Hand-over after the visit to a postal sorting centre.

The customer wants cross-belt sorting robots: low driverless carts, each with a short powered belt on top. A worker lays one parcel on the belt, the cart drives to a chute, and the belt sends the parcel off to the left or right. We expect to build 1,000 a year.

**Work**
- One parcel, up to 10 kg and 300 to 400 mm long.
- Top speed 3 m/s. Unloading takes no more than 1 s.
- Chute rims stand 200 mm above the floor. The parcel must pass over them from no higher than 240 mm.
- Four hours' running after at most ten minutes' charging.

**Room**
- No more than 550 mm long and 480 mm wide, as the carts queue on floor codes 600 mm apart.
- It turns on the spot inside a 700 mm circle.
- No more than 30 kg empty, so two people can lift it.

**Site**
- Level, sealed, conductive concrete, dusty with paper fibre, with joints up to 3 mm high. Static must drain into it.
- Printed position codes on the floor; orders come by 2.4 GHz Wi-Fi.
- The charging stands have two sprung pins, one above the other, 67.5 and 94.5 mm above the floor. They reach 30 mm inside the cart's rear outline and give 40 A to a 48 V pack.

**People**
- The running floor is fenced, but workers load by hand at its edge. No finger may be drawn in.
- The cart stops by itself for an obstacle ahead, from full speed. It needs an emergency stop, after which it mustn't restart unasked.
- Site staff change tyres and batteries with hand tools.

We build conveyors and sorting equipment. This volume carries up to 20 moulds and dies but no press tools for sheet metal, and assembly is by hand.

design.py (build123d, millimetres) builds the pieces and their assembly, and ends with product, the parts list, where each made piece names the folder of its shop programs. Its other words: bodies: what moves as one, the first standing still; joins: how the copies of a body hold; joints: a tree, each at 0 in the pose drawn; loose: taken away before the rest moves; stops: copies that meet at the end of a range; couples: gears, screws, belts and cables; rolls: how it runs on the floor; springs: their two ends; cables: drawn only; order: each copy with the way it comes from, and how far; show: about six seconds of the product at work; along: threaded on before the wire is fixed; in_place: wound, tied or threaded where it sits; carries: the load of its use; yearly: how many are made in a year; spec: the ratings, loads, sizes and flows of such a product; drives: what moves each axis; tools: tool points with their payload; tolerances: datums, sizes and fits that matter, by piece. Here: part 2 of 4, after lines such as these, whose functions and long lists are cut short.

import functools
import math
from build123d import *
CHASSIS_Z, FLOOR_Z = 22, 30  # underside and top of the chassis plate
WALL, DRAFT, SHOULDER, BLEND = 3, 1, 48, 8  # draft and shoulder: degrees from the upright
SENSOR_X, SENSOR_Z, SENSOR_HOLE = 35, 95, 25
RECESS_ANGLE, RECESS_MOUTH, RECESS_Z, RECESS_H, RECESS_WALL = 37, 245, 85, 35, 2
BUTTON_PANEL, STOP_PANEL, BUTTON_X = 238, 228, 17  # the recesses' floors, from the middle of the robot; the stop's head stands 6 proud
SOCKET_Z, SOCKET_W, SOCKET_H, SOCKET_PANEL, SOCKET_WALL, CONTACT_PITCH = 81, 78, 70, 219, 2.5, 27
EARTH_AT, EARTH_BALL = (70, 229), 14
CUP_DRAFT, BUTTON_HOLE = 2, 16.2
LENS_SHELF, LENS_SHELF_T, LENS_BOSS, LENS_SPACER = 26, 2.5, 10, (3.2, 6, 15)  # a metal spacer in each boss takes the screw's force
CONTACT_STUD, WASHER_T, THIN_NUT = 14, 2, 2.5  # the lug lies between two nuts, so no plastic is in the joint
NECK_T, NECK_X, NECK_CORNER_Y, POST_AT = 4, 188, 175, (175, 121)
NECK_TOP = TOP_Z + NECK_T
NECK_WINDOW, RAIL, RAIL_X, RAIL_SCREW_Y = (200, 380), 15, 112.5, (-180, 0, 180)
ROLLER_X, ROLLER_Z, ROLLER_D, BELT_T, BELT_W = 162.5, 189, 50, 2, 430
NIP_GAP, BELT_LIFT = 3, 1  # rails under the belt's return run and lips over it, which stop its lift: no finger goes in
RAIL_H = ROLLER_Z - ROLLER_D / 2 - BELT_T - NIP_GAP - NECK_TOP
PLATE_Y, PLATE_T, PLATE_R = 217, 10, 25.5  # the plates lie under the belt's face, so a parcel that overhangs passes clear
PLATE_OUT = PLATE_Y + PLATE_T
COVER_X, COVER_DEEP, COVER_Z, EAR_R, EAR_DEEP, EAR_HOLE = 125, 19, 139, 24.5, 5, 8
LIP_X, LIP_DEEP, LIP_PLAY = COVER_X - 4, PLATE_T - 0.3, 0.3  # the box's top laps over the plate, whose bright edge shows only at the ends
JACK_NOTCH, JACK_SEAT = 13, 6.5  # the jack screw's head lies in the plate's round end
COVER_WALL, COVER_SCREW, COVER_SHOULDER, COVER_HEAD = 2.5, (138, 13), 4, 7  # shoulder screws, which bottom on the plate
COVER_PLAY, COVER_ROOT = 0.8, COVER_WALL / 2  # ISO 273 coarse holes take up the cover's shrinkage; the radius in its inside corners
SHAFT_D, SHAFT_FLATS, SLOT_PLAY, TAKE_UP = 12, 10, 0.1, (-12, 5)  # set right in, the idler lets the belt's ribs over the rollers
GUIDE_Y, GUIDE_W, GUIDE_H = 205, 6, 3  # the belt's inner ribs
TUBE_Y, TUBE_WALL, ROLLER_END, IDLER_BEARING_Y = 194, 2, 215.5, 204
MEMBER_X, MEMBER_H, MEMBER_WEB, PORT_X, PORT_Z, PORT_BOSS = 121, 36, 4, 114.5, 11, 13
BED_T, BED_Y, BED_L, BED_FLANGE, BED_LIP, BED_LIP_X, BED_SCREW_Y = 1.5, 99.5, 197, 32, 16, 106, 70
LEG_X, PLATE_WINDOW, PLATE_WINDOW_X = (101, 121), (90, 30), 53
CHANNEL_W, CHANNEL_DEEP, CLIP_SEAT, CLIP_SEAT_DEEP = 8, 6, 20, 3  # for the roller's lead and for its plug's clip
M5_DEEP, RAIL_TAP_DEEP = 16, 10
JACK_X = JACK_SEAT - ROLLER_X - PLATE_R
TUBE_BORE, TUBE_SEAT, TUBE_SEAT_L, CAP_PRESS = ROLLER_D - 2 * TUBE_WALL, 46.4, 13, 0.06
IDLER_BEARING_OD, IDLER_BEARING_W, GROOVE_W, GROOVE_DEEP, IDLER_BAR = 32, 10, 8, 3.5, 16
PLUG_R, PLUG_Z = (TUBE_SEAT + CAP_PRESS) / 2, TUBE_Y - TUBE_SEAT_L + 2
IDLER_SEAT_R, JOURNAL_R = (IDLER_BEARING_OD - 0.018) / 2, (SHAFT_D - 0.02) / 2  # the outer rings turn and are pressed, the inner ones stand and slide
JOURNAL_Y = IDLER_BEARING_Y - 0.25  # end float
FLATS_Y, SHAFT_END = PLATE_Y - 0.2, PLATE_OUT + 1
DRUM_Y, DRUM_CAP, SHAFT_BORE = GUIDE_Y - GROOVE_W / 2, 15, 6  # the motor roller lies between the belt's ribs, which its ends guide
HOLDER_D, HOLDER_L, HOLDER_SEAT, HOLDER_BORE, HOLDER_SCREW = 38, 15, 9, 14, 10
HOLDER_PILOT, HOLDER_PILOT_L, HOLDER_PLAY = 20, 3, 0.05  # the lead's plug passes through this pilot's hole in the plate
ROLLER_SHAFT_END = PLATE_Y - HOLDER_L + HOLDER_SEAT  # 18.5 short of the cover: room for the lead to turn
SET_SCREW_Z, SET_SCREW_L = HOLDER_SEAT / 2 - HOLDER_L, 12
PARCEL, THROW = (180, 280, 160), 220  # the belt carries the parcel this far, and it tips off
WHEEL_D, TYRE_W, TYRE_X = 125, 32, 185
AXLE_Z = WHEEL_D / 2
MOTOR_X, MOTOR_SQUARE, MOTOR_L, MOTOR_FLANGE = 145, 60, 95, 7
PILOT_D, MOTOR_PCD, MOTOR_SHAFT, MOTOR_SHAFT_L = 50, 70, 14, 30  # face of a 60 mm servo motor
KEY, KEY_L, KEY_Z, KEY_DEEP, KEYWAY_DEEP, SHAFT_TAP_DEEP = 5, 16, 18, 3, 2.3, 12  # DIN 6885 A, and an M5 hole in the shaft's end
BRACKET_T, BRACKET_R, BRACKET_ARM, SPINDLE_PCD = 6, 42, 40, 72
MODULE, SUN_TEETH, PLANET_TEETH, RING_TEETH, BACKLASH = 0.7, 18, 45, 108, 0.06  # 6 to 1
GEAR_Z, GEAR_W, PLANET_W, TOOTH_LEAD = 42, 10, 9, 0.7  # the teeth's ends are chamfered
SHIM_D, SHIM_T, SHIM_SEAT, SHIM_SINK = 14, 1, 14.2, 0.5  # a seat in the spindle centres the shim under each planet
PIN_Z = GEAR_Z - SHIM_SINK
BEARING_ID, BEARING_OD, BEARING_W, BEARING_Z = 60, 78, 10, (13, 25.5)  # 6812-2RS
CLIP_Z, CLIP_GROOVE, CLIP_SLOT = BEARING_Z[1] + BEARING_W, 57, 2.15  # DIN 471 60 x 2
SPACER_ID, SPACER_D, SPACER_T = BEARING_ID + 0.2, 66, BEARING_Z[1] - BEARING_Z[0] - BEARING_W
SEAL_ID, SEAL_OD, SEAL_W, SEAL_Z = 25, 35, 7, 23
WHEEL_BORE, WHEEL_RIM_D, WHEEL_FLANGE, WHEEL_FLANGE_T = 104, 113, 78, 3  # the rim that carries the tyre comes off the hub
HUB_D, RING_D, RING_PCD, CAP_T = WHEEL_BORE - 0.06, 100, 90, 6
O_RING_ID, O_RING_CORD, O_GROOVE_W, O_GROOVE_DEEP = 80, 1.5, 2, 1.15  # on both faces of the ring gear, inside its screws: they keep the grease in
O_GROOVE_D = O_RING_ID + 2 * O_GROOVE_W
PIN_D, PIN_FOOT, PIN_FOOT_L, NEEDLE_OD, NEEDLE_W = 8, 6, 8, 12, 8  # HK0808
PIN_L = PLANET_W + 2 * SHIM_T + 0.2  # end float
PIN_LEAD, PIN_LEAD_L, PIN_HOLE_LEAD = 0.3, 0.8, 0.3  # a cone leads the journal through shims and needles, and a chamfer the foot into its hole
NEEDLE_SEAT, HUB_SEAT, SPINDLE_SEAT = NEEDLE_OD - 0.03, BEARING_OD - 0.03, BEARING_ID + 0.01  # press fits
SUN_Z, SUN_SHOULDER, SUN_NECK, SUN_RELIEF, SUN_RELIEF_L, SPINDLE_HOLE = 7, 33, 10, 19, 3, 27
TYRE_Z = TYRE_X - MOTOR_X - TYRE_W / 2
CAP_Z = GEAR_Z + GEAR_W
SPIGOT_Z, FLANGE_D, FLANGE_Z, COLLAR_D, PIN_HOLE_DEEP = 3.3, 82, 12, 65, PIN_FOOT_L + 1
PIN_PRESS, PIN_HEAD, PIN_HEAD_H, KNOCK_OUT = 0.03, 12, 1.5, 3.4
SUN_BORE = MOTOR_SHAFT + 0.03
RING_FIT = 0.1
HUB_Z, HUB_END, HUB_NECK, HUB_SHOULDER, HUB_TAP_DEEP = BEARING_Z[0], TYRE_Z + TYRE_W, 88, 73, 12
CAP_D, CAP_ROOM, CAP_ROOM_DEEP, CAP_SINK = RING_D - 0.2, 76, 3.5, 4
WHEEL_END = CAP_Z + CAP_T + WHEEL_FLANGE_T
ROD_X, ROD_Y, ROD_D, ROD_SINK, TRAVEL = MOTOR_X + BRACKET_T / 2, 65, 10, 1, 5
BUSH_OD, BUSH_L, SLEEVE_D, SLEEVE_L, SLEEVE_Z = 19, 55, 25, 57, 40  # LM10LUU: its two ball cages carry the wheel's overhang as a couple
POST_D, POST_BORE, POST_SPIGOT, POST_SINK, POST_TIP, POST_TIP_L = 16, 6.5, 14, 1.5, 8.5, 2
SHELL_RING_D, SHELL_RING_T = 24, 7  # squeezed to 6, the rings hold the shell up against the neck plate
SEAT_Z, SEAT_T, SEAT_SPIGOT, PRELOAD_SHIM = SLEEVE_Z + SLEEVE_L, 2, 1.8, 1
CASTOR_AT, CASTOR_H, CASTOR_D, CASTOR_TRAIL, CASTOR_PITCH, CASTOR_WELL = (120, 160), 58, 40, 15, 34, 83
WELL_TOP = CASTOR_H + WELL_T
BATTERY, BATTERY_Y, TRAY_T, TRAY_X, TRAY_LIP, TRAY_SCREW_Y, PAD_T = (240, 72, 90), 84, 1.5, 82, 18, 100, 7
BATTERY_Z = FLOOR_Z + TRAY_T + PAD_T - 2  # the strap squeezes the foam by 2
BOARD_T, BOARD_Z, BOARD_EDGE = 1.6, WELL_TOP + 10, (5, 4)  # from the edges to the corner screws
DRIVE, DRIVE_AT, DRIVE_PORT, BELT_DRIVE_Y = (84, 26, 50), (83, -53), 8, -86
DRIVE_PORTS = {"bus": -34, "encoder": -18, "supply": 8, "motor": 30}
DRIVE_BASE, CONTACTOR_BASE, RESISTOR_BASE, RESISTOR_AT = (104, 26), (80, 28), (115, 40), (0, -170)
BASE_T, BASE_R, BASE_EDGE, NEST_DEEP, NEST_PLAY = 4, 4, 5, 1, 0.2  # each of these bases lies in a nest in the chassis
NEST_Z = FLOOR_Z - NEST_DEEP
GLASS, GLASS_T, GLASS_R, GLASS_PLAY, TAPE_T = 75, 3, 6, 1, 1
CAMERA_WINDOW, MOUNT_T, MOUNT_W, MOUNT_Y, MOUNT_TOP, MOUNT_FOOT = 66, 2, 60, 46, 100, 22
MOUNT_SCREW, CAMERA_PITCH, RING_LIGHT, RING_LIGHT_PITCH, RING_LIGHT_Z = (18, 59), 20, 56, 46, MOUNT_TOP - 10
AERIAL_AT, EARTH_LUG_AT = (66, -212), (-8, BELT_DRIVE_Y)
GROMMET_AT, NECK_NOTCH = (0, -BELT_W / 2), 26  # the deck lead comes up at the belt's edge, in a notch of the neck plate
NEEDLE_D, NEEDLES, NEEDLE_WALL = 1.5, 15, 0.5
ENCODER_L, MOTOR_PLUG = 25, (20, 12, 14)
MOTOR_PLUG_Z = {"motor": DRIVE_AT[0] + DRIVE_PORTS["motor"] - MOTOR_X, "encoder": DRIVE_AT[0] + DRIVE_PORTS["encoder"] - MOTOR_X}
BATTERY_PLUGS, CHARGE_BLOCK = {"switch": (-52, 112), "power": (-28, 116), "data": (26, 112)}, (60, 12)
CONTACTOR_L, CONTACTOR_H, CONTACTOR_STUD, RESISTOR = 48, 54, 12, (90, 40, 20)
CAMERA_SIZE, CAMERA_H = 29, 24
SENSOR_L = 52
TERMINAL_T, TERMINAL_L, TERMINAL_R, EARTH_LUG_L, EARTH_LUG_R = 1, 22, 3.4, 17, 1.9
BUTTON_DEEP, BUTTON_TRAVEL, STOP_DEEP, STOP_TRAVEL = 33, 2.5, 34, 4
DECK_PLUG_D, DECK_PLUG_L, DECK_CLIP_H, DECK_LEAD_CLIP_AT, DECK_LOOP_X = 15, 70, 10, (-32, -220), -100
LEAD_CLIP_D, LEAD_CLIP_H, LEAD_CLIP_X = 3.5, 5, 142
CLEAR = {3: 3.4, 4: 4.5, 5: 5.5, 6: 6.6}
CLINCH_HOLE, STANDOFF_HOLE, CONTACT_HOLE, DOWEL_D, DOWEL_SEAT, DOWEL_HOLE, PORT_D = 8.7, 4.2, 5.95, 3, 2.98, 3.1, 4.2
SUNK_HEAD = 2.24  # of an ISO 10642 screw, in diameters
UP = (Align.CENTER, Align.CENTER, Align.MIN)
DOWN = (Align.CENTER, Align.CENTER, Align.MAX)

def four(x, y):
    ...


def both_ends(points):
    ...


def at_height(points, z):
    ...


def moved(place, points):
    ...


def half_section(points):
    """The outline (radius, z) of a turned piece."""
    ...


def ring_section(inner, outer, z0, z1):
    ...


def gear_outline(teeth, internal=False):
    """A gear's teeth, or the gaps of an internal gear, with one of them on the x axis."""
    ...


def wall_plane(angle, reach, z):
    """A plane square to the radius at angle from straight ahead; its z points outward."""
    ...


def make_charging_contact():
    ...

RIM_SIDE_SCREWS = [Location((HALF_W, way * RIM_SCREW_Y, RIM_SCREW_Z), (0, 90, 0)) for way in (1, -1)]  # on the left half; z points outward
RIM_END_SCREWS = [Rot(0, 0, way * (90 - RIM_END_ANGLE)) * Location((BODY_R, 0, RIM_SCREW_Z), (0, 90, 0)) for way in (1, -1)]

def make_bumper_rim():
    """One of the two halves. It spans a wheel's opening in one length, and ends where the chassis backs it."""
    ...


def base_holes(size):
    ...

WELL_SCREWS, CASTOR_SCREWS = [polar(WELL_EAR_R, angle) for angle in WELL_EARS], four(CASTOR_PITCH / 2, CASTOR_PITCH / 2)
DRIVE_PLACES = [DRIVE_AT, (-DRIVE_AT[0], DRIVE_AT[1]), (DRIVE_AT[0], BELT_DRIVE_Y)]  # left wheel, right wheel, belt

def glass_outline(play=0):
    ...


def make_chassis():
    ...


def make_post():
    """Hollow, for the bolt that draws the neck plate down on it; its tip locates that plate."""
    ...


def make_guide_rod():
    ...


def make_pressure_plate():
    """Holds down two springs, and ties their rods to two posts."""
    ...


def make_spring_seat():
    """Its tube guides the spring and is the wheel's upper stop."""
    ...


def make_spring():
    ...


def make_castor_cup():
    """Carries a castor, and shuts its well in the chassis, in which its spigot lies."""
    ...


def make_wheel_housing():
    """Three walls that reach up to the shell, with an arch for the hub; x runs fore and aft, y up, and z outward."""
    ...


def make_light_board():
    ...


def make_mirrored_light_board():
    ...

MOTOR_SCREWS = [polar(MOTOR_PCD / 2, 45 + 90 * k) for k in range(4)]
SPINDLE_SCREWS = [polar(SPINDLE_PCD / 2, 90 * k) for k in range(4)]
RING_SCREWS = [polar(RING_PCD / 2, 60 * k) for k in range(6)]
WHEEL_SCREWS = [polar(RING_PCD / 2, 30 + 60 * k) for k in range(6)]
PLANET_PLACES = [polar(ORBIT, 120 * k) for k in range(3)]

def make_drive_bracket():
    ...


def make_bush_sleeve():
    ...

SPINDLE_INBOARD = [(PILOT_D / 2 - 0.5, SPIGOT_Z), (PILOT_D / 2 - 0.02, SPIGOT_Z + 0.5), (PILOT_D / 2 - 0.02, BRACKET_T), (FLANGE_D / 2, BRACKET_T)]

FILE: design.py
SPINDLE_OUTBOARD = [(FLANGE_D / 2, FLANGE_Z), (COLLAR_D / 2, FLANGE_Z), (COLLAR_D / 2, BEARING_Z[0]), (SPINDLE_SEAT / 2, BEARING_Z[0]), (SPINDLE_SEAT / 2, GEAR_Z - 0.5), (SPINDLE_SEAT / 2 - 0.5, GEAR_Z)]
SPINDLE_BORE = [(SPINDLE_HOLE / 2, GEAR_Z), (SPINDLE_HOLE / 2, SEAL_Z + SEAL_W), (SEAL_OD / 2, SEAL_Z + SEAL_W), (SEAL_OD / 2, SEAL_Z - 1), (SEAL_OD / 2 + 1, SEAL_Z - 3), (SEAL_OD / 2 + 1, SPIGOT_Z)]


def drill_point(d):
    """What the drill leaves under a reamed hole whose floor is z = 0."""
    with BuildPart() as point:
        revolve(half_section([(0, 0), (d / 2 - 0.1, 0), (d / 2 - 0.1, -0.7), (0, -0.6 - 0.2 * d)]), Axis.Z)
    return point.part


def make_spindle():
    """The fixed planet carrier, on which the hub's bearings sit."""
    with BuildPart() as spindle:
        revolve(half_section(SPINDLE_INBOARD + SPINDLE_OUTBOARD + SPINDLE_BORE), Axis.Z)
        revolve(ring_section(CLIP_GROOVE, COLLAR_D, CLIP_Z, CLIP_Z + CLIP_SLOT), Axis.Z, mode=Mode.SUBTRACT)
        with Locations(at_height(SPINDLE_SCREWS, BRACKET_T)):
            Hole(2, FLANGE_Z - BRACKET_T)
        with Locations(at_height(PLANET_PLACES, PIN_Z)):
            Cylinder(SHIM_SEAT / 2, SHIM_SINK, align=UP, mode=Mode.SUBTRACT)
            CounterSinkHole(PIN_FOOT / 2, PIN_FOOT / 2 + PIN_HOLE_LEAD, PIN_HOLE_DEEP, counter_sink_angle=90)
            Hole(KNOCK_OUT / 2)  # for a punch that drives the pin out
            with Locations((0, 0, -PIN_HOLE_DEEP)):
                add(drill_point(PIN_FOOT), mode=Mode.SUBTRACT)
    return spindle.part


def make_bearing_spacer():
    """Lies between the two inner rings, so that collar and circlip hold both."""
    return plain_ring(SPACER_ID, SPACER_D, SPACER_T)


PIN_FOOT_PROFILE = [(0, -PIN_FOOT_L), (PIN_FOOT / 2 - 0.4, -PIN_FOOT_L), ((PIN_FOOT + PIN_PRESS) / 2, 0.8 - PIN_FOOT_L), ((PIN_FOOT + PIN_PRESS) / 2, 0)]
PIN_JOURNAL = [(PIN_D / 2 - PIN_LEAD, 0), (PIN_D / 2, PIN_LEAD_L), (PIN_D / 2, PIN_L), (PIN_HEAD / 2, PIN_L), (PIN_HEAD / 2, PIN_L + PIN_HEAD_H), (0, PIN_L + PIN_HEAD_H)]


def make_planet_pin():
    with BuildPart() as pin:
        revolve(half_section(PIN_FOOT_PROFILE + PIN_JOURNAL), Axis.Z)
    return pin.part


def tooth_ends(tip, z, way, inward=-1):
    """What is turned off the tips of the teeth at an end face z, which looks along way, to lead them into mesh."""
    with BuildPart() as lead:
        revolve(half_section([(tip + inward * TOOTH_LEAD, z), (tip - inward * TOOTH_LEAD, z), (tip - inward * TOOTH_LEAD, z - 2 * way * TOOTH_LEAD)]), Axis.Z)
    return lead.part


SUN_TIP, PLANET_TIP, RING_TIP = MODULE * (SUN_TEETH + 2) / 2, MODULE * (PLANET_TEETH + 2) / 2, MODULE * (RING_TEETH - 2) / 2


def make_planet_gear():
    with BuildPart() as gear:
        extrude(gear_outline(PLANET_TEETH), PLANET_W)
        Hole(NEEDLE_SEAT / 2)
        chamfer(gear.edges().filter_by(lambda e: e.is_closed).sort_by(Axis.Z)[-1], 0.4)
        add([tooth_ends(PLANET_TIP, 0, -1), tooth_ends(PLANET_TIP, PLANET_W, 1)], mode=Mode.SUBTRACT)
    return gear.part


def make_sun_gear():
    """A pinion with a keyed socket for the motor's shaft; a screw through the pinion draws it against the shaft's end."""
    r = SEAL_ID / 2
    with BuildPart() as sun:
        revolve(half_section([(0, MOTOR_SHAFT_L), (SUN_BORE / 2, MOTOR_SHAFT_L), (SUN_BORE / 2, SUN_Z + 0.5), (SUN_BORE / 2 + 0.5, SUN_Z), (r, SUN_Z), (r, SUN_SHOULDER - 2), (r - 1.2, SUN_SHOULDER), (SUN_NECK / 2, SUN_SHOULDER), (SUN_NECK / 2, GEAR_Z), (0, GEAR_Z)]), Axis.Z)
        extrude(Pos(0, 0, GEAR_Z) * gear_outline(SUN_TEETH), GEAR_W)
        add(tooth_ends(SUN_TIP, CAP_Z, 1), mode=Mode.SUBTRACT)
        with Locations((0, 0, MOTOR_SHAFT_L)):
            Cylinder(SUN_RELIEF / 2, SUN_RELIEF_L, align=DOWN, mode=Mode.SUBTRACT)  # the keyway runs out here
            Box(MOTOR_SHAFT / 2 + KEYWAY_DEEP, KEY, MOTOR_SHAFT_L, align=(Align.MIN, Align.CENTER, Align.MAX), mode=Mode.SUBTRACT)
        Hole(CLEAR[5] / 2, CAP_Z)
    return sun.part


def o_ring_groove(z):
    """In a face at z that looks outward."""
    return ring_section(O_RING_ID, O_GROOVE_D, z - O_GROOVE_DEEP, z)


def make_ring_gear():
    with BuildPart() as gear:
        Cylinder((RING_D - RING_FIT) / 2, GEAR_W, align=UP)
        chamfer(gear.edges().filter_by(GeomType.CIRCLE), 0.5)
        extrude(gear_outline(RING_TEETH, internal=True), GEAR_W, mode=Mode.SUBTRACT)
        add([tooth_ends(RING_TIP, 0, -1, 1), tooth_ends(RING_TIP, GEAR_W, 1, 1)], mode=Mode.SUBTRACT)
        revolve(o_ring_groove(GEAR_W), Axis.Z, mode=Mode.SUBTRACT)
        for places, d in ((RING_SCREWS, CLEAR[4]), (WHEEL_SCREWS, 4)):
            with Locations(places):
                Hole(d / 2)
    return gear.part


HUB_OUTSIDE = [(HUB_NECK / 2 - 0.5, HUB_Z), (HUB_NECK / 2, HUB_Z + 0.5), (HUB_NECK / 2, TYRE_Z), (HUB_D / 2, TYRE_Z), (HUB_D / 2, HUB_END - 0.5), (HUB_D / 2 - 0.5, HUB_END)]
HUB_OUTBOARD = [(RING_D / 2 + 0.5, HUB_END), (RING_D / 2, HUB_END - 0.5), (RING_D / 2, GEAR_Z), (HUB_SEAT / 2 + 0.5, GEAR_Z), (HUB_SEAT / 2, GEAR_Z - 0.5), (HUB_SEAT / 2, BEARING_Z[1]), (HUB_SHOULDER / 2, BEARING_Z[1])]
HUB_INBOARD = [(HUB_SHOULDER / 2, HUB_Z + BEARING_W), (HUB_SEAT / 2, HUB_Z + BEARING_W), (HUB_SEAT / 2, HUB_Z + 0.5), (HUB_SEAT / 2 + 0.5, HUB_Z)]


def make_hub():
    with BuildPart() as hub:
        revolve(half_section(HUB_OUTSIDE + HUB_OUTBOARD + HUB_INBOARD), Axis.Z)
        revolve(o_ring_groove(GEAR_Z), Axis.Z, mode=Mode.SUBTRACT)
        with Locations(at_height(RING_SCREWS, GEAR_Z)):
            Hole(2, HUB_TAP_DEEP)
    return hub.part


WHEEL_INSIDE = [(WHEEL_BORE / 2 + 1, TYRE_Z), (WHEEL_BORE / 2, TYRE_Z + 1), (WHEEL_BORE / 2, CAP_Z + CAP_T), (WHEEL_FLANGE / 2, CAP_Z + CAP_T), (WHEEL_FLANGE / 2, WHEEL_END)]
WHEEL_OUTSIDE = [(WHEEL_RIM_D / 2 - 3, WHEEL_END), (WHEEL_RIM_D / 2, WHEEL_END - 3), (WHEEL_RIM_D / 2, TYRE_Z)]


def make_wheel_rim():
    """Slides over the hub and is screwed on through the cap, so a worn tyre is changed with the gearbox shut."""
    with BuildPart() as rim:
        revolve(half_section(WHEEL_INSIDE + WHEEL_OUTSIDE), Axis.Z)
        with Locations(at_height(WHEEL_SCREWS, WHEEL_END)):
            Hole(CLEAR[4] / 2)
    return rim.part


def make_tyre():
    """Its tread is crowned by the draft toward the middle, where the mould parts."""
    r, middle = WHEEL_D / 2, TYRE_Z + TYRE_W / 2
    with BuildPart() as tyre:
        with BuildSketch(Plane.XZ) as section:
            Polygon((WHEEL_RIM_D / 2, TYRE_Z), (r - 0.3, TYRE_Z), (r, middle), (r - 0.3, HUB_END), (WHEEL_RIM_D / 2, HUB_END), align=None)
            fillet(section.vertices().group_by(Axis.X)[1], 4)
        revolve(axis=Axis.Z)
    return tyre.part


CAP_PROFILE = [(0, CAP_ROOM_DEEP), (CAP_ROOM / 2, CAP_ROOM_DEEP), (CAP_ROOM / 2, 0), (CAP_D / 2 - 0.5, 0), (CAP_D / 2, 0.5), (CAP_D / 2, CAP_T - 0.3), (CAP_D / 2 - 0.3, CAP_T), (0, CAP_T)]


def make_hub_cap():
    with BuildPart() as cap:
        revolve(half_section(CAP_PROFILE), Axis.Z)
        with Locations(at_height(RING_SCREWS, CAP_T)):
            CounterBoreHole(CLEAR[4] / 2, 4, CAP_SINK)
        with Locations(at_height(WHEEL_SCREWS, CAP_T)):
            Hole(CLEAR[4] / 2)
    return cap.part


# ================================================================ Neck and deck
RAIL_SCREWS = [(way * RAIL_X, y) for way in (1, -1) for y in RAIL_SCREW_Y]


def make_neck_plate():
    corners = [(NECK_X, -NECK_CORNER_Y), (NECK_X, NECK_CORNER_Y), (COVER_X, PLATE_OUT - 0.5), (-COVER_X, PLATE_OUT - 0.5)]
    with BuildPart() as plate:
        with BuildSketch() as outline:
            Polygon(*both_ends(corners), align=None)
            fillet(outline.vertices(), 6)
            RectangleRounded(*NECK_WINDOW, 20, mode=Mode.SUBTRACT)
            with PolarLocations(0, 2):  # notched at both ends, it goes on either way round
                SlotCenterPoint((GROMMET_AT[0], -PLATE_OUT), GROMMET_AT, NECK_NOTCH, mode=Mode.SUBTRACT)
        extrude(amount=NECK_T)
        with Locations(four(*POST_AT)):
            Hole(CLINCH_HOLE / 2)  # a clinch nut from above, and a post's tip from below
        with Locations([Location((x, y, 0), (180, 0, 0)) for x, y in RAIL_SCREWS]):
            CounterSinkHole(CLEAR[4] / 2, SUNK_HEAD * 4 / 2, counter_sink_angle=90)
    return plate.part


def make_neck_rail():
    with BuildPart() as rail:
        Box(RAIL, 2 * PLATE_Y, RAIL_H, align=UP)
        with Locations([Location((0, y, RAIL_H / 2), (90, 0, 0)) for y in (-PLATE_Y, PLATE_Y)]):
            Hole(2.5, M5_DEEP)
        with Locations([(0, y) for y in RAIL_SCREW_Y]):
            Hole(2, RAIL_TAP_DEEP)
    return rail.part


PLATE_BOLTS = four(PORT_X, PORT_Z) + [(way * RAIL_X, NECK_TOP + RAIL_H / 2 - ROLLER_Z) for way in (1, -1)]
HOLDER_SCREWS = four(HOLDER_SCREW, HOLDER_SCREW)
HOLDER_HOLES = moved(Pos(ROLLER_X, 0), HOLDER_SCREWS)


def jack_notch():
    with BuildSketch() as notch:
        with Locations((JACK_X, 0)):
            RectangleRounded(14, JACK_NOTCH, 2.2, align=(Align.MAX, Align.CENTER))
    return notch.sketch


def plate_outline():
    """Round ends, two legs, and a step down for the cover's lip."""
    with BuildSketch() as outline:
        SlotCenterToCenter(2 * ROLLER_X, 2 * PLATE_R)
        with GridLocations(sum(LEG_X), 0, 2, 1):
            Rectangle(LEG_X[1] - LEG_X[0], ROLLER_Z - NECK_TOP, align=(Align.CENTER, Align.MAX))
        fillet([v for v in outline.vertices() if abs(v.Y + PLATE_R) < 0.01 and abs(v.X) < ROLLER_X - 1], 5)
        with Locations((0, EAR_R - COVER_WALL - LIP_PLAY)):
            RectangleRounded(2 * (COVER_X + 1), PLATE_R, 4.5, align=(Align.CENTER, Align.MIN), mode=Mode.SUBTRACT)
    return outline.sketch


def idler_slot():
    """The seat for the flats of the idler's shaft, long for the take-up."""
    with BuildSketch() as slot:
        with Locations((-ROLLER_X - sum(TAKE_UP) / 2, 0)):
            RectangleRounded(SHAFT_D + TAKE_UP[1] - TAKE_UP[0], SHAFT_FLATS + SLOT_PLAY, 2.5)
    return slot.sketch


def lead_channel():
    """From the holder's pilot hole to the nearer window."""
    with BuildSketch() as channel:
        SlotCenterPoint(((PLATE_WINDOW_X + PLATE_WINDOW[0] / 2 + ROLLER_X) / 2, 0), (ROLLER_X, 0), CHANNEL_W)
    return channel.sketch


def clip_seat():
    """Across the web between the windows."""
    with BuildSketch() as seat:
        RectangleRounded(2 * CLIP_SEAT, CLIP_SEAT, 5)
    return seat.sketch


def plate_windows():
    with BuildSketch() as windows:
        with GridLocations(2 * PLATE_WINDOW_X, 0, 2, 1):
            RectangleRounded(*PLATE_WINDOW, 8)
    return windows.sketch


def make_end_plate():
    with BuildPart() as plate:
        extrude(plate_outline(), PLATE_T)
        for opening in (idler_slot(), plate_windows(), jack_notch()):
            extrude(opening, PLATE_T, mode=Mode.SUBTRACT)
        for pocket, deep in ((lead_channel(), CHANNEL_DEEP), (clip_seat(), CLIP_SEAT_DEEP)):
            extrude(Pos(0, 0, PLATE_T) * pocket, -deep, mode=Mode.SUBTRACT)
        for places, d in ((PLATE_BOLTS, CLEAR[5]), (four(*COVER_SCREW), 3), ([(ROLLER_X, 0)], HOLDER_PILOT), (HOLDER_HOLES, CLEAR[4])):
            with Locations(places):
                Hole(d / 2)
        with Locations(Location((JACK_X, 0, PLATE_T / 2), (0, 90, 0))):
            Hole(CLEAR[5] / 2, PLATE_R - JACK_SEAT - SHAFT_D / 2)
    return plate.part


HOLDER_PILOT_R = (HOLDER_PILOT - HOLDER_PLAY) / 2
HOLDER_OUTSIDE = [(HOLDER_PILOT_R - 0.5, HOLDER_PILOT_L), (HOLDER_PILOT_R, HOLDER_PILOT_L - 0.5), (HOLDER_PILOT_R, 0), (HOLDER_D / 2, 0), (HOLDER_D / 2, 1 - HOLDER_L), (HOLDER_D / 2 - 1, -HOLDER_L)]
HOLDER_INSIDE = [(0, -HOLDER_L), (0, HOLDER_SEAT - HOLDER_L), (HOLDER_BORE / 2, HOLDER_SEAT - HOLDER_L), (HOLDER_BORE / 2, HOLDER_PILOT_L)]


def holder_slot():
    """For the shaft's flats. It is open away from the belt's pull, so the holder goes on past the lead."""
    with BuildSketch() as slot:
        with Locations((-SHAFT_D / 2, 0)):
            Rectangle(HOLDER_D, SHAFT_FLATS + SLOT_PLAY, align=(Align.MIN, Align.CENTER))
    return slot.sketch


def make_shaft_holder():
    """Holds an end of the motor roller's shaft inboard of the end plate, whose inner face is z = 0."""
    with BuildPart() as holder:
        revolve(half_section(HOLDER_OUTSIDE + HOLDER_INSIDE), Axis.Z)
        extrude(holder_slot(), HOLDER_L, both=True, mode=Mode.SUBTRACT)
        with Locations(HOLDER_SCREWS):
            Hole(2)
        with Locations(Location((0, -HOLDER_D / 2, SET_SCREW_Z), (90, 0, 0))):
            Hole(2.5, HOLDER_D / 2)  # a set screw clamps the shaft
    return holder.part


def cover_body(inset=0):
    """A box between two round ears; with an inset, the room inside."""
    top, bottom = EAR_R - inset, COVER_Z - ROLLER_Z + inset
    with BuildPart() as body:
        with BuildSketch():
            with Locations((0, (top + bottom) / 2)):
                RectangleRounded(2 * (COVER_X - inset), top - bottom, 4 - inset)
        extrude(amount=COVER_DEEP - inset, taper=CUP_DRAFT)
        fillet(body.edges().group_by(Axis.Z)[-1], COVER_ROOT if inset else COVER_WALL + 0.5)
        with BuildPart() as ears:
            with BuildSketch():
                SlotCenterToCenter(2 * ROLLER_X, 2 * top - 1)
            extrude(amount=EAR_DEEP - inset, taper=CUP_DRAFT)
            if inset:
                fillet(ears.edges().group_by(Axis.Z)[-1], COVER_ROOT)
        if not inset:
            fillet(body.edges(Select.NEW).group_by(Axis.Z)[-1], COVER_ROOT)  # where the ears carry the box
    return body.part


def cover_holes():
    seat = (COVER_HEAD + COVER_PLAY) / 2 + 0.1
    with BuildPart() as holes:
        with Locations(four(*COVER_SCREW)):
            Cylinder((COVER_SHOULDER + COVER_PLAY) / 2, EAR_DEEP, align=UP)
            with Locations((0, 0, EAR_DEEP - COVER_WALL)):
                Cone(seat, seat + 0.1, EAR_DEEP, align=UP)
        with Locations([(way * ROLLER_X, 0, EAR_DEEP - COVER_WALL) for way in (1, -1)]):
            Cylinder(EAR_HOLE / 2, EAR_DEEP, align=UP)
    return holes.part

def cover_room():
    """The hollow behind the cover, less the four bosses for its screws."""
    with BuildPart() as room:
        add(cover_body(COVER_WALL))
        with Locations(four(*COVER_SCREW)):
            Cone(5.5, 5.7, EAR_DEEP - 1, align=UP, mode=Mode.SUBTRACT)
        fillet(room.edges(Select.NEW).group_by(Axis.Z)[-1], COVER_ROOT)
    return room.part


def cover_lip():
    with BuildPart() as lip:
        with BuildSketch():
            with Locations((0, EAR_R)):
                Rectangle(2 * LIP_X, COVER_WALL, align=(Align.CENTER, Align.MAX))
        extrude(amount=-LIP_DEEP, taper=DRAFT)
    return lip.part


def make_end_cover():
    with BuildPart() as cover:
        add(cover_body())
        add(cover_room(), mode=Mode.SUBTRACT)
        add(cover_lip())
        add(cover_holes(), mode=Mode.SUBTRACT)
    return cover.part


BED_SCREWS_Y = [way * BED_Y + y for way in (-1, 1) for y in (-BED_SCREW_Y, BED_SCREW_Y)]


def member_section(port):
    """An extruded channel with a screw port in each of its two bosses; x = 0 is the ports' line."""
    back = MEMBER_X - PORT_X
    with BuildSketch() as section:
        with Locations((back, 0)):
            Rectangle(MEMBER_WEB, MEMBER_H, align=(Align.MAX, Align.CENTER))
            Rectangle(MEMBER_WEB, ROLLER_D / 2 - BELT_LIFT, align=(Align.MAX, Align.MAX))  # the lip over the belt's return run
            with GridLocations(0, MEMBER_H - PORT_BOSS, 1, 2):
                Rectangle(PORT_BOSS - 1, PORT_BOSS, align=(Align.MAX, Align.CENTER))
        fillet(section.vertices(), 1.5)
        with GridLocations(0, 2 * PORT_Z, 1, 2):
            Circle(port / 2, mode=Mode.SUBTRACT)
    return section.sketch


def make_cross_member():
    with BuildPart() as member:
        extrude(member_section(PORT_D), PLATE_Y, both=True)
        with Locations([(0, BELT_LIFT - ROLLER_D / 2, z) for z in (-GUIDE_Y, GUIDE_Y)]):
            Box(2 * PORT_BOSS, 2 * GROOVE_DEEP, GROOVE_W + 2, mode=Mode.SUBTRACT)  # the belt's ribs pass through the lip here
        with Locations([(0, y, z) for y in (-PORT_Z, PORT_Z) for z in (-PLATE_Y, PLATE_Y)]):
            Hole(2.5, M5_DEEP)
        with Locations([Location((MEMBER_X - PORT_X, 0, z), (0, 90, 0)) for z in BED_SCREWS_Y]):
            Hole(2, MEMBER_WEB)
    return member.part


def make_slider_bed():
    """One of two shallow trays, upside down, on which the belt slides; z = 0 is the rollers' plane."""
    t, top = BED_T, ROLLER_D / 2
    with BuildPart() as bed:
        for inset, mode in ((0, Mode.ADD), (t, Mode.SUBTRACT)):
            with BuildPart(Plane.XY.offset(top - BED_FLANGE), mode=mode) as tray:
                Box(2 * (MEMBER_X + t - inset), BED_L - 2 * inset, BED_FLANGE - inset, align=UP)
                fillet(tray.edges().group_by(Axis.Z)[-1], 2 * t - inset)
        with Locations((0, BED_L / 2, top - BED_LIP), (0, -BED_L / 2, top - BED_LIP)):
            Box(2 * COVER_X, 4 * t, BED_FLANGE, align=DOWN, mode=Mode.SUBTRACT)  # the lips are shorter than the flanges
        with Locations(four(COVER_X, BED_L / 2)):
            Box(2 * (COVER_X - BED_LIP_X), 4 * t, 2 * top, mode=Mode.SUBTRACT)  # corner reliefs
        with BuildSketch(Plane.YZ):
            with GridLocations(2 * BED_SCREW_Y, 0, 2, 1):
                Circle(CLEAR[4] / 2)
        extrude(amount=COVER_X, both=True, mode=Mode.SUBTRACT)
    return bed.part


def make_idler_tube():
    with BuildPart() as tube:
        revolve(ring_section(TUBE_BORE, ROLLER_D, -TUBE_Y, TUBE_Y), Axis.Z)
        with Locations((0, 0, -TUBE_Y), (0, 0, TUBE_Y)):
            Hole(TUBE_SEAT / 2, TUBE_SEAT_L)
    return tube.part


IDLER_CAP_OUTSIDE = [(PLUG_R - 0.5, PLUG_Z), (PLUG_R, PLUG_Z + 1), (PLUG_R, TUBE_Y), (ROLLER_D / 2, TUBE_Y), (ROLLER_D / 2, ROLLER_END - 0.5), (ROLLER_D / 2 - 0.5, ROLLER_END)]
IDLER_CAP_INSIDE = [(IDLER_SEAT_R + 0.5, ROLLER_END), (IDLER_SEAT_R, ROLLER_END - 0.5), (IDLER_SEAT_R, IDLER_BEARING_Y), (13.5, IDLER_BEARING_Y), (13.5, PLUG_Z)]


def guide_groove(y):
    return ring_section(ROLLER_D - 2 * GROOVE_DEEP, ROLLER_D + 2, y - GROOVE_W / 2, y + GROOVE_W / 2)


def make_idler_cap():
    with BuildPart() as cap:
        revolve(half_section(IDLER_CAP_OUTSIDE + IDLER_CAP_INSIDE), Axis.Z)
        revolve(guide_groove(GUIDE_Y), Axis.Z, mode=Mode.SUBTRACT)
    return cap.part


IDLER_SHAFT_END = [(IDLER_BAR / 2, JOURNAL_Y), (JOURNAL_R, JOURNAL_Y), (JOURNAL_R, SHAFT_END - 0.5), (JOURNAL_R - 0.5, SHAFT_END)]


def shaft_flats(shoulder):
    with BuildPart() as flats:
        with Locations([(0, y * (SHAFT_FLATS + 4) / 2, z * (shoulder + 10)) for y, z in four(1, 1)]):
            Box(SHAFT_D, 4, 20)
    return flats.part


def make_idler_shaft():
    with BuildPart() as shaft:
        revolve(half_section([(0, -SHAFT_END), *[(r, -z) for r, z in IDLER_SHAFT_END[::-1]], *IDLER_SHAFT_END, (0, SHAFT_END)]), Axis.Z)
        add(shaft_flats(FLATS_Y), mode=Mode.SUBTRACT)
        with Locations([Location((0, 0, way * (PLATE_Y + PLATE_T / 2)), (0, 90, 0)) for way in (1, -1)]):
            Hole(2.5)  # for the jack screws
    return shaft.part


# ================================================================ Bought parts
def plain_ring(inner, outer, height):
    with BuildPart() as ring:
        revolve(ring_section(inner, outer, 0, height), Axis.Z)
    return ring.part


def bearing_ring(inner, outer, height):
    with BuildPart() as ring:
        revolve(ring_section(inner, outer, 0, height), Axis.Z)
        chamfer(ring.edges().filter_by(GeomType.CIRCLE), 0.3)
    return ring.part


def socket_screw(d, length, head, top):
    """A screw with the head's outline (radius, z) and a hexagon socket in its top."""
    with BuildPart() as screw:
        revolve(half_section([(0, -length), (0.38 * d, -length), (d / 2, 0.12 * d - length), *head, (0, top)]), Axis.Z)
        with BuildSketch(Plane.XY.offset(top)):
            RegularPolygon(0.3 * d, 6, major_radius=False)
        extrude(amount=-0.4 * d, mode=Mode.SUBTRACT)
    return screw.part


def make_screw(name):
    """A screw by its standard and size, such as ISO4762 M5x12."""
    standard, size = name.split()
    d, length = (float(v) for v in size.lstrip("M").split("x"))
    if standard == "ISO4762":
        r = {3: 5.5, 4: 7, 5: 8.5, 6: 10}[d] / 2
        return socket_screw(d, length, [(d / 2, 0), (r, 0), (r, 0.9 * d), (0.9 * r, d)], d)
    if standard == "ISO7380":
        r, h = {3: 5.7, 4: 7.6, 5: 9.5, 6: 10.5}[d] / 2, 0.55 * d
        return socket_screw(d, length, [(d / 2, 0), (r, 0), (r, 0.15 * h), (0.9 * r, 0.4 * h), (0.42 * r, h)], h)
    if standard == "ISO10642":
        return socket_screw(d, length, [(d / 2, -0.62 * d), (SUNK_HEAD * d / 2, 0)], 0)
    if standard == "ISO4026":
        return socket_screw(d, length, [(d / 2, 0)], 0)
    return socket_screw(d, length, [(d / 2, 0), (3.3, 0), (3.3, 1.7), (2.25, 2.9)], 2.9)  # pan head tapping screw


def make_shoulder_screw():
    """z = 0 is the face of the shoulder that bears."""
    r, head, under = COVER_SHOULDER / 2, COVER_HEAD / 2, EAR_DEEP - COVER_WALL
    return socket_screw(3, 6, [(1.5, 0), (r, 0), (r, under), (head, under), (head, under + 1.7), (head - 0.3, under + 2)], under + 2)


def make_key():
    with BuildPart() as key:
        with BuildSketch():
            SlotOverall(KEY_L, KEY)
        extrude(amount=KEY)
        chamfer(key.edges().filter_by(Plane.XY), 0.3)
    return key.part


def make_camera_window():
    with BuildPart() as glass:
        extrude(glass_outline(), GLASS_T)
    return glass.part


def make_nut(d, flats, height):
    with BuildPart() as nut:
        with BuildSketch():
            RegularPolygon(flats / 2, 6, major_radius=False)
            Circle(d / 2, mode=Mode.SUBTRACT)
        extrude(amount=height)
    return nut.part


def make_clinch_nut():
    with BuildPart() as nut:
        revolve(half_section([(3, -0.9), (CLINCH_HOLE / 2, -0.9), (CLINCH_HOLE / 2, 0), (5.5, 0), (5.5, 4), (3, 4)]), Axis.Z)
    return nut.part


def make_dowel():
    with BuildPart() as dowel:
        Cylinder(DOWEL_D / 2, 12, align=UP)
        chamfer(dowel.edges().filter_by(GeomType.CIRCLE), 0.3)
    return dowel.part


def make_bearing_outer_ring():
    """With the balls and the two seals."""
    with BuildPart() as ring:
        revolve(ring_section(66.7, BEARING_OD - 1, 0.6, BEARING_W - 0.6), Axis.Z)
        add(bearing_ring(72.4, BEARING_OD, BEARING_W))
    return ring.part


def make_needle_cup():
    with BuildPart() as cup:
        Cylinder(NEEDLE_OD / 2, NEEDLE_W)
        fillet(cup.edges().filter_by(GeomType.CIRCLE), 0.8 * NEEDLE_WALL)
        Cylinder(NEEDLE_OD / 2 - NEEDLE_WALL, NEEDLE_W - 2 * NEEDLE_WALL, mode=Mode.SUBTRACT)
        Hole(PIN_D / 2 + 0.2 * NEEDLE_D)  # the lips keep the cage in
    return cup.part


def make_needle_cage():
    middle, room = (PIN_D + NEEDLE_D) / 2, NEEDLE_W - 2 * NEEDLE_WALL
    with BuildPart() as cage:
        Cylinder(middle + 0.25 * NEEDLE_D, room - 0.2)
        Hole(middle - 0.2 * NEEDLE_D)
        with PolarLocations(middle, NEEDLES):
            Cylinder(NEEDLE_D / 2 - 0.01, room - 0.4 * NEEDLE_D - 0.6)
    return cage.part


def make_circlip():
    inner, lug = CLIP_GROOVE / 2, 7.4
    with BuildPart() as clip:
        with BuildSketch():
            with Locations((0, 1.2)):
                Circle(inner + 4.6)
            with Locations((0, -inner)):
                Rectangle(16.3, 2 * lug)
            Circle(inner + lug, mode=Mode.INTERSECT)
            Circle(inner, mode=Mode.SUBTRACT)
            Rectangle(6.3, 2 * inner, align=(Align.CENTER, Align.MAX), mode=Mode.SUBTRACT)
            with Locations((-5.6, -33), (5.6, -33)):
                Circle(1.25, mode=Mode.SUBTRACT)
        extrude(amount=2)
    return clip.part


def make_shaft_seal():
    r, out = SEAL_ID / 2, SEAL_OD / 2
    with BuildPart() as seal:
        revolve(half_section([(out, 0), (out, SEAL_W), (out - 1.8, SEAL_W), (out - 1.8, 2), (r + 2.4, 2), (r + 2.4, 6.6), (r + 1.6, 6.6), (r, 5), (r + 1.5, 2), (r + 1.5, 0)]), Axis.Z)
    return seal.part


def make_o_ring():
    with BuildPart() as ring:
        Torus((O_RING_ID + O_RING_CORD) / 2, O_RING_CORD / 2)
    return ring.part


def make_grommet():
    with BuildPart() as grommet:
        revolve(half_section([(8.7, 1.6), (11.5, 1.6), (11.5, 0), (9.95, 0), (9.95, -WALL), (10.45, -WALL), (9.6, -WALL - 4), (8.7, -WALL - 4)]), Axis.Z)
        with Locations((0, 0, -1)):
            with PolarLocations(10, 4):
                Box(4, 1.5, 8, align=DOWN, mode=Mode.SUBTRACT)  # slits, so that the barbs can give
    return grommet.part


def make_clip(d, height):
    """A self-adhesive clip, open at the top, for something round that lies along y."""
    with BuildPart() as clip:
        Box(12, 12, 1.2, align=UP)
        with BuildSketch(Plane.XZ):
            Rectangle(0.6 * d + 1, height, align=(Align.CENTER, Align.MIN))
            with Locations((0, height)):
                Circle(d / 2 + 1.2)
                Circle(d / 2, mode=Mode.SUBTRACT)
                Rectangle(d - 1, d, align=(Align.CENTER, Align.MIN), mode=Mode.SUBTRACT)
        extrude(amount=4, both=True)
    return clip.part


def make_deck_plug():
    """Plug and socket, screwed together."""
    r, end = DECK_PLUG_D / 2, DECK_PLUG_L / 2
    half = [(0, end), (r - 1.5, end), (r - 0.5, end - 10), (r - 0.5, 9), (r, 8)]
    with BuildPart() as plug:
        revolve(half_section([*half, *[(x, -z) for x, z in half[::-1]]]), Axis.Z)
    return plug.part


def motor_case(z0, z1, plug):
    """A length of the motor's square case, fluted for the screws, with its plug on top."""
    with BuildPart() as case:
        with BuildSketch(Plane.XY.offset(z0)):
            Rectangle(MOTOR_SQUARE, MOTOR_SQUARE)
            with Locations([(1.1 * x, 1.1 * y) for x, y in MOTOR_SCREWS]):
                RectangleRounded(16, 16, 5, mode=Mode.SUBTRACT)
        extrude(amount=z1 - z0)
        with Locations((0, (MOTOR_SQUARE + MOTOR_PLUG[1]) / 2, MOTOR_PLUG_Z[plug])):
            Box(*MOTOR_PLUG)
    return case.part


def make_motor_stator():
    with BuildPart() as motor:
        with BuildSketch():
            RectangleRounded(MOTOR_SQUARE, MOTOR_SQUARE, 5)
            with Locations(MOTOR_SCREWS):
                Circle(CLEAR[5] / 2, mode=Mode.SUBTRACT)
        extrude(amount=-MOTOR_FLANGE)
        add(motor_case(ENCODER_L - MOTOR_L, -MOTOR_FLANGE, "motor"))
        Cylinder(PILOT_D / 2 - 0.02, 3, align=UP)
        Hole(MOTOR_SHAFT / 2 + 0.1)
        with Locations((0, 0, -34)):
            Cylinder(15.5, 46, mode=Mode.SUBTRACT)
    return motor.part


def make_motor_encoder():
    return motor_case(-MOTOR_L, ENCODER_L - MOTOR_L, "encoder")


def make_motor_rotor():
    r = MOTOR_SHAFT / 2
    with BuildPart() as rotor:
        revolve(half_section([(0, -69), (r, -69), (r, -56.5), (15, -56.5), (15, -11.5), (r, -11.5), (r, MOTOR_SHAFT_L - 0.5), (r - 0.5, MOTOR_SHAFT_L), (0, MOTOR_SHAFT_L)]), Axis.Z)
        with BuildSketch(Plane.YZ.offset(r - KEY_DEEP)):
            with Locations((0, KEY_Z)):
                SlotOverall(KEY_L, KEY, rotation=90)
        extrude(amount=KEY, mode=Mode.SUBTRACT)
        with Locations((0, 0, MOTOR_SHAFT_L)):
            Hole(2.5, SHAFT_TAP_DEEP)
    return rotor.part


def make_roller_drum():
    r = ROLLER_D / 2
    half = [(r, DRUM_Y), (SHAFT_D / 2 + 0.1, DRUM_Y), (SHAFT_D / 2 + 0.1, DRUM_Y - DRUM_CAP), (r - 4, DRUM_Y - DRUM_CAP)]
    with BuildPart() as drum:
        revolve(half_section([*half, *[(x, -z) for x, z in half[::-1]]]), Axis.Z)
    return drum.part


def make_roller_stator():
    """The lead leaves along the axis, through the shaft's hollow end."""
    inside = DRUM_Y - DRUM_CAP - 0.5
    with BuildPart() as stator:
        Cylinder(SHAFT_D / 2, 2 * ROLLER_SHAFT_END)
        with Locations((0, 0, inside)):
            Cylinder(ROLLER_D / 2 - 4.5, 160, align=DOWN)
        with Locations((0, 0, -inside)):
            Cylinder(16, 10, align=UP)
        add(shaft_flats(FLATS_Y - HOLDER_L), mode=Mode.SUBTRACT)
        with Locations((0, 0, ROLLER_SHAFT_END)):
            Hole(SHAFT_BORE / 2, ROLLER_SHAFT_END - inside)
    return stator.part


def make_belt():
    """Endless, with a guide rib inside each edge."""
    with BuildPart() as belt:
        for width, places, inner in ((BELT_W, [0], ROLLER_D), (GUIDE_W, [-GUIDE_Y, GUIDE_Y], ROLLER_D - 2 * GUIDE_H)):
            for z in places:
                with BuildSketch(Plane.XY.offset(z)):
                    SlotCenterToCenter(2 * ROLLER_X, ROLLER_D + 2 * BELT_T)
                    SlotCenterToCenter(2 * ROLLER_X, inner, mode=Mode.SUBTRACT)
                extrude(amount=width / 2, both=True)
    return belt.part


def make_castor_plate():
    with BuildPart() as plate:
        with BuildSketch(Plane.XY.offset(CASTOR_H)):
            RectangleRounded(44, 44, 4)
            with Locations(CASTOR_SCREWS):
                Circle(2, mode=Mode.SUBTRACT)
        extrude(amount=-5)
        revolve(half_section([(0, 44), (9, 44), (9, 46.9), (6, 46.9), (6, 50), (16, 50), (16, 53), (0, 53)]), Axis.Z)
    return plate.part


def make_castor_fork():
    with BuildPart() as fork:
        with BuildSketch(Plane.YZ):
            Polygon((-12, 43), (CASTOR_TRAIL - 7, 16), (CASTOR_TRAIL + 8, 20), (14, 43), align=None)
            with Locations((CASTOR_TRAIL, CASTOR_D / 2)):
                Circle(9)
                Circle(4.05, mode=Mode.SUBTRACT)
        extrude(amount=4.8, both=True)
        revolve(half_section([(0, 42), (17, 42), (17, 49.95), (6.05, 49.95), (6.05, 47), (9.1, 47), (9.1, 43.9), (0, 43.9)]), Axis.Z)
    return fork.part


def make_castor_wheels():
    r = CASTOR_D / 2
    half = [(4, 5), (r - 1.5, 5), (r, 6.5), (r, 15.5), (r - 1.5, 17), (0, 17)]
    with BuildPart() as wheels:
        revolve(half_section([*half, *[(x, -z) for x, z in half[::-1]]]), Axis.Z)
    return wheels.part


def make_earthing_holder():
    with BuildPart() as holder:
        revolve(half_section([(0, 4), (7.5, 4), (11, 13), (11, CHASSIS_Z), (4, CHASSIS_Z), (4, FLOOR_Z), (0, FLOOR_Z)]), Axis.Z)
        with Locations((0, 0, EARTH_BALL / 2)):
            Sphere(EARTH_BALL / 2 + 0.05, mode=Mode.SUBTRACT)
    return holder.part


def make_earthing_ball():
    with BuildPart() as ball:
        Sphere(EARTH_BALL / 2)
    return ball.part


def make_battery():
    """Plugs for its switch, power and data on its inner face, and a block for the charging leads on its outer one."""
    width = BATTERY[1]
    with BuildPart() as battery:
        Box(*BATTERY, align=UP)
        fillet(battery.edges(), 3)
        with Locations([(x, -width / 2, z - BATTERY_Z) for x, z in BATTERY_PLUGS.values()]):
            Box(18, 12, 12)
        with Locations((CHARGE_BLOCK[0], width / 2, SOCKET_Z - BATTERY_Z)):
            Box(24, 2 * CHARGE_BLOCK[1], CONTACT_PITCH + 16)
    return battery.part


def base_plate(size):
    with BuildPart() as base:
        with BuildSketch():
            RectangleRounded(*size, BASE_R)
            with Locations(base_holes(size)):
                Circle(CLEAR[4] / 2, mode=Mode.SUBTRACT)
        extrude(amount=BASE_T)
    return base.part


def make_servo_drive():
    length, width, height = DRIVE
    with BuildPart() as drive:
        add(base_plate(DRIVE_BASE))
        Box(*DRIVE, align=UP)
        with Locations((0, width / 2, 10)):
            with GridLocations(8, 0, 10, 1):
                Box(4, 8, height, align=UP, mode=Mode.SUBTRACT)  # cooling fins
        with Locations([(x, -2, height) for x in DRIVE_PORTS.values()]):
            Box(12, 18, DRIVE_PORT, align=UP)
    return drive.part


def make_contactor():
    with BuildPart() as contactor:
        add(base_plate(CONTACTOR_BASE))
        with BuildSketch():
            RectangleRounded(CONTACTOR_L, CONTACTOR_BASE[1], 4)
        extrude(amount=CONTACTOR_H - 8)
        with GridLocations(2 * CONTACTOR_STUD, 0, 2, 1):
            Cylinder(4.5, CONTACTOR_H, align=UP)
    return contactor.part


def make_brake_resistor():
    with BuildPart() as resistor:
        add(base_plate(RESISTOR_BASE))
        Box(*RESISTOR, align=UP)
        with Locations((0, 0, RESISTOR[2])):
            with GridLocations(0, 6, 1, 6):
                Box(RESISTOR[0], 3, 2, align=DOWN, mode=Mode.SUBTRACT)  # cooling ribs
    return resistor.part


def make_camera():
    with BuildPart() as camera:
        Box(CAMERA_SIZE, CAMERA_SIZE, CAMERA_H, align=UP)
        chamfer(camera.edges().filter_by(Axis.Z), 1.5)
        Cylinder(7.4, 15, align=DOWN)  # the lens
        with GridLocations(CAMERA_PITCH, CAMERA_PITCH, 2, 2):
            Hole(1.5, 5)
    return camera.part


def make_sensor():
    """The horn opens at z = 0."""
    with BuildPart() as sensor:
        revolve(half_section([(0, -8), (8, -8), (13, 0), (14.5, 0), (14.5, -10), (9, -12), (9, -SENSOR_L), (0, -SENSOR_L)]), Axis.Z)
    return sensor.part


def make_aerial():
    with BuildPart() as aerial:
        revolve(half_section([(0, -7), (3, -7), (3, 0), (7, 0), (7, 14), (4.5, 18), (4, 78), (2.5, 80), (0, 80)]), Axis.Z)
    return aerial.part


def make_ring_terminal(length, barrel):
    with BuildPart() as terminal:
        with BuildSketch():
            Circle(5)
            Rectangle(12, 1.5 * barrel, align=(Align.MIN, Align.CENTER))
            Circle(2.65, mode=Mode.SUBTRACT)
        extrude(amount=TERMINAL_T)
        with BuildSketch(Plane.YZ.offset(9)):
            with Locations((0, barrel + 0.1)):
                Circle(barrel)
        extrude(amount=length - 9)
    return terminal.part


def make_button_body():
    with BuildPart() as body:
        revolve(half_section([(0, -26), (7, -26), (7, -15), (8, -15), (8, 0), (9, 0), (9, 1.2), (8.2, 2), (6.1, 2), (6.1, -3.1), (0, -3.1)]), Axis.Z)
        with Locations((0, 0, -BUTTON_DEEP)):
            with GridLocations(4, 0, 3, 1):
                Box(0.5, 2.8, 8, align=UP)  # solder tabs
    return body.part


def make_button_nut():
    with BuildPart() as nut:
        with BuildSketch(Plane.XY.offset(-RECESS_WALL)):
            RegularPolygon(9, 6, major_radius=False)
            Circle(8.04, mode=Mode.SUBTRACT)
        extrude(amount=-3)
    return nut.part


def make_button_cap():
    with BuildPart() as cap:
        with Locations((0, 0, -0.5)):
            Cylinder(6, 2.8, align=UP)
        fillet(cap.edges().sort_by(Axis.Z)[-1], 0.25)
    return cap.part


def make_stop_body():
    with BuildPart() as body:
        revolve(half_section([(0, -9.5), (8, -9.5), (8, 0), (10, 0), (10, 4), (9, 5), (6.7, 5), (6.7, 0), (0, 0)]), Axis.Z)
    return body.part


def make_stop_nut():
    with BuildPart() as nut:
        with BuildSketch(Plane.XY.offset(-RECESS_WALL)):
            Circle(10)
            Circle(8, mode=Mode.SUBTRACT)
            with PolarLocations(10, 12):
                Circle(1, mode=Mode.SUBTRACT)
        extrude(amount=-4)
    return nut.part


def make_stop_contacts():
    with BuildPart() as contacts:
        with Locations((0, 0, -9.5)):
            Box(20, 20, 6, align=DOWN)
            Box(17.3, 17.8, 18.5, align=DOWN)
        with Locations((0, 0, -STOP_DEEP)):
            with GridLocations(8.8, 4, 2, 2):
                Box(2.8, 0.5, 7, align=UP)  # solder tabs
    return contacts.part


def make_stop_head():
    with BuildPart() as head:
        with Locations((0, 0, 13)):
            Cylinder(15, 14, align=UP)
        fillet(head.edges().group_by(Axis.Z)[-1], 7)
        with Locations((0, 0, 4.2)):
            Cylinder(6.55, 10, align=UP)
    return head.part


def make_parcel():
    with BuildPart() as parcel:
        Box(*PARCEL, align=UP)
        fillet(parcel.edges(), 3)
    return parcel.part


# ================================================================ Places
TURN, FLIP, FRONT = Rot(0, 0, 180), Rot(180, 0, 0), Rot(90, 0, 0)  # FRONT turns a piece's z to -y
ENDS = (Location(), TURN)
AXLES = [end * Location(Plane.YZ) * Pos(0, AXLE_Z, MOTOR_X) for end in ENDS]  # left, right
RODS = [(ROD_X, -ROD_Y), (ROD_X, ROD_Y), (-ROD_X, ROD_Y), (-ROD_X, -ROD_Y)]
PLANETS = [axle * Pos(*place, PIN_Z) * Rot(0, 0, 120 * k) for axle in AXLES for k, place in enumerate(PLANET_PLACES)]
PLANET_Z = (PIN_L - PLANET_W) / 2
DRIVES = [Pos(*place, NEST_Z) * end for place, end in zip(DRIVE_PLACES, (Location(), TURN, TURN))]
BUTTONS = [wall_plane(-RECESS_ANGLE, BUTTON_PANEL, RECESS_Z).location * Pos(way * BUTTON_X, 0) for way in (1, -1)]  # main switch, reset
STOP = wall_plane(RECESS_ANGLE, STOP_PANEL, RECESS_Z).location
SENSORS = [Pos(way * SENSOR_X, 0, SENSOR_Z) * FRONT for way in (1, -1)]
CONTACTS_Z = (SOCKET_Z + CONTACT_PITCH / 2, SOCKET_Z - CONTACT_PITCH / 2)
SOCKET_BACK = SOCKET_PANEL - SOCKET_WALL
LUG_Y = SOCKET_BACK - WASHER_T - THIN_NUT
DECK = Pos(0, 0, ROLLER_Z) * FRONT
DECK_ENDS = [end * Pos(0, -PLATE_OUT, ROLLER_Z) * FRONT for end in ENDS]  # the end plates' outer faces
ROLLER, IDLER = Pos(ROLLER_X, 0) * DECK, Pos(-ROLLER_X, 0) * DECK
HOLDERS = [ROLLER * end * Pos(0, 0, PLATE_Y) for end in (Location(), FLIP)]  # front, rear
MEMBER_BOLTS = [end * Pos(x, z) for end in DECK_ENDS for x, z in PLATE_BOLTS[:4]]
EARTH_LUGS = [Pos(*EARTH_LUG_AT, FLOOR_Z), MEMBER_BOLTS[3] * TURN]  # on chassis and deck, each on a spot left bare of anodising
MEMBER_BOLTS[3] *= Pos(0, 0, TERMINAL_T)
PLUG_CLIP = DECK_ENDS[0] * Pos(0, 0, -CLIP_SEAT_DEEP) * Rot(0, 0, 90)
DECK_PLUG_Y = CLIP_SEAT_DEEP - PLATE_OUT - DECK_CLIP_H
BELT_TOP = ROLLER_Z + ROLLER_D / 2 + BELT_T
SCREWS = {  # those that join metal to metal come with a dry locking patch; no liquid threadlocker is used, as it cracks PC and ABS
    **dict.fromkeys(("Cup screw", "Castor screw", "Foot screw", "Mount screw", "Tray screw", "Strap screw", "Housing screw", "Drive screw", "Contactor screw", "Resistor screw"), "ISO7380 M4x10"),
    "Rim screw": "ISO10642 M3x10", "Rim end screw": "ISO10642 M3x10", "Chassis bolt": "ISO4762 M6x120", "Rod screw": "ISO7380 M6x16", "Bed screw": "ISO7380 M4x6", "Board screw": "ISO7380 M3x6",
    "Camera screw": "ISO7380 M3x6", "Light screw": "ISO7380 M3x25", "Motor screw": "ISO4762 M5x12", "Earth screw": "ISO4762 M5x12", "Spindle screw": "ISO4762 M4x12",
    "Hub screw": "ISO4762 M4x20", "Wheel screw": "ISO7380 M4x16", "Sun screw": "ISO7380 M5x30", "Member bolt": "ISO4762 M5x20", "Rail bolt": "ISO4762 M5x20",
    "Rail screw": "ISO10642 M4x12", "Jack screw": "ISO4762 M5x35", "Roller set screw": f"ISO4026 M5x{SET_SCREW_L}", "Holder screw": "ISO7380 M4x20", "Socket screw": "TAPPING 3.5x13",
}


if __name__ == "__main__":
    screw = {name: make_screw(size) for name, size in SCREWS.items()}
    rod, post, pressure_plate, seat, spring = make_guide_rod(), make_post(), make_pressure_plate(), make_spring_seat(), make_spring()
    bracket, sleeve, spindle, hub, tyre, hub_cap = make_drive_bracket(), make_bush_sleeve(), make_spindle(), make_hub(), make_tyre(), make_hub_cap()
    sun, planet, ring_gear, pin, o_ring = make_sun_gear(), make_planet_gear(), make_ring_gear(), make_planet_pin(), make_o_ring()
    stator, rotor, encoder, seal, circlip = make_motor_stator(), make_motor_rotor(), make_motor_encoder(), make_shaft_seal(), make_circlip()
    outer_ring, inner_ring, spacer = make_bearing_outer_ring(), bearing_ring(BEARING_ID, 66.3, BEARING_W), make_bearing_spacer()
    needle_cup, needle_cage, shim, bush = make_needle_cup(), make_needle_cage(), plain_ring(PIN_D + 0.1, SHIM_D, SHIM_T), plain_ring(ROD_D + 0.02, BUSH_OD, BUSH_L)
    bump_ring, preload_shim = plain_ring(ROD_D + 0.5, 24, SLEEVE_Z - TRAVEL - FLOOR_Z), plain_ring(15, 21, PRELOAD_SHIM)
    wheel_rim, key, housing, shell_ring = make_wheel_rim(), make_key(), make_wheel_housing(), plain_ring(POST_SPIGOT + 0.5, SHELL_RING_D, SHELL_RING_T)
    castor_cup, castor_plate, castor_fork, castor_wheels = make_castor_cup(), make_castor_plate(), make_castor_fork(), make_castor_wheels()
    clinch_nut, dowel, drive, rim, cover_screw = make_clinch_nut(), make_dowel(), make_servo_drive(), make_bumper_rim(), make_shoulder_screw()
    lights, mirrored_lights, lens_spacer, earth_lug = make_light_board(), make_mirrored_light_board(), plain_ring(*LENS_SPACER), make_ring_terminal(EARTH_LUG_L, EARTH_LUG_R)
    board_standoff, ring_standoff = plain_ring(3, STANDOFF_HOLE, BOARD_Z - WELL_TOP), plain_ring(3, STANDOFF_HOLE, MOUNT_TOP - RING_LIGHT_Z)
    sensor, sensor_nut, contact, terminal, contact_nut = make_sensor(), make_nut(18, 24, 4), make_charging_contact(), make_ring_terminal(TERMINAL_L, TERMINAL_R), make_nut(5, 8, 4.7)
    washer, thin_nut, lead_clip = plain_ring(5.3, 15, WASHER_T), make_nut(5, 8, THIN_NUT), make_clip(LEAD_CLIP_D, LEAD_CLIP_H)
    button_body, button_cap, panel_nut = make_button_body(), make_button_cap(), make_button_nut()
    rail, end_plate, cover, member, bed, idler_cap = make_neck_rail(), make_end_plate(), make_end_cover(), make_cross_member(), make_slider_bed(), make_idler_cap()
    idler_outer, idler_inner, holder = bearing_ring(19, IDLER_BEARING_OD, IDLER_BEARING_W), bearing_ring(SHAFT_D, 18.4, IDLER_BEARING_W), make_shaft_holder()
    assembly = Compound(children=[
        Location() * make_chassis(),  # Chassis-1
        *[end * rim for end in ENDS],  # Bumper rim
        *[end * place * screw["Rim screw"] for end in ENDS for place in RIM_SIDE_SCREWS],  # Rim screw
        *[end * place * screw["Rim end screw"] for end in ENDS for place in RIM_END_SCREWS],  # Rim end screw
        Pos(*EARTH_AT) * make_earthing_holder(),  # Earthing holder-1
        Pos(*EARTH_AT, EARTH_BALL / 2) * make_earthing_ball(),  # Earthing ball-1
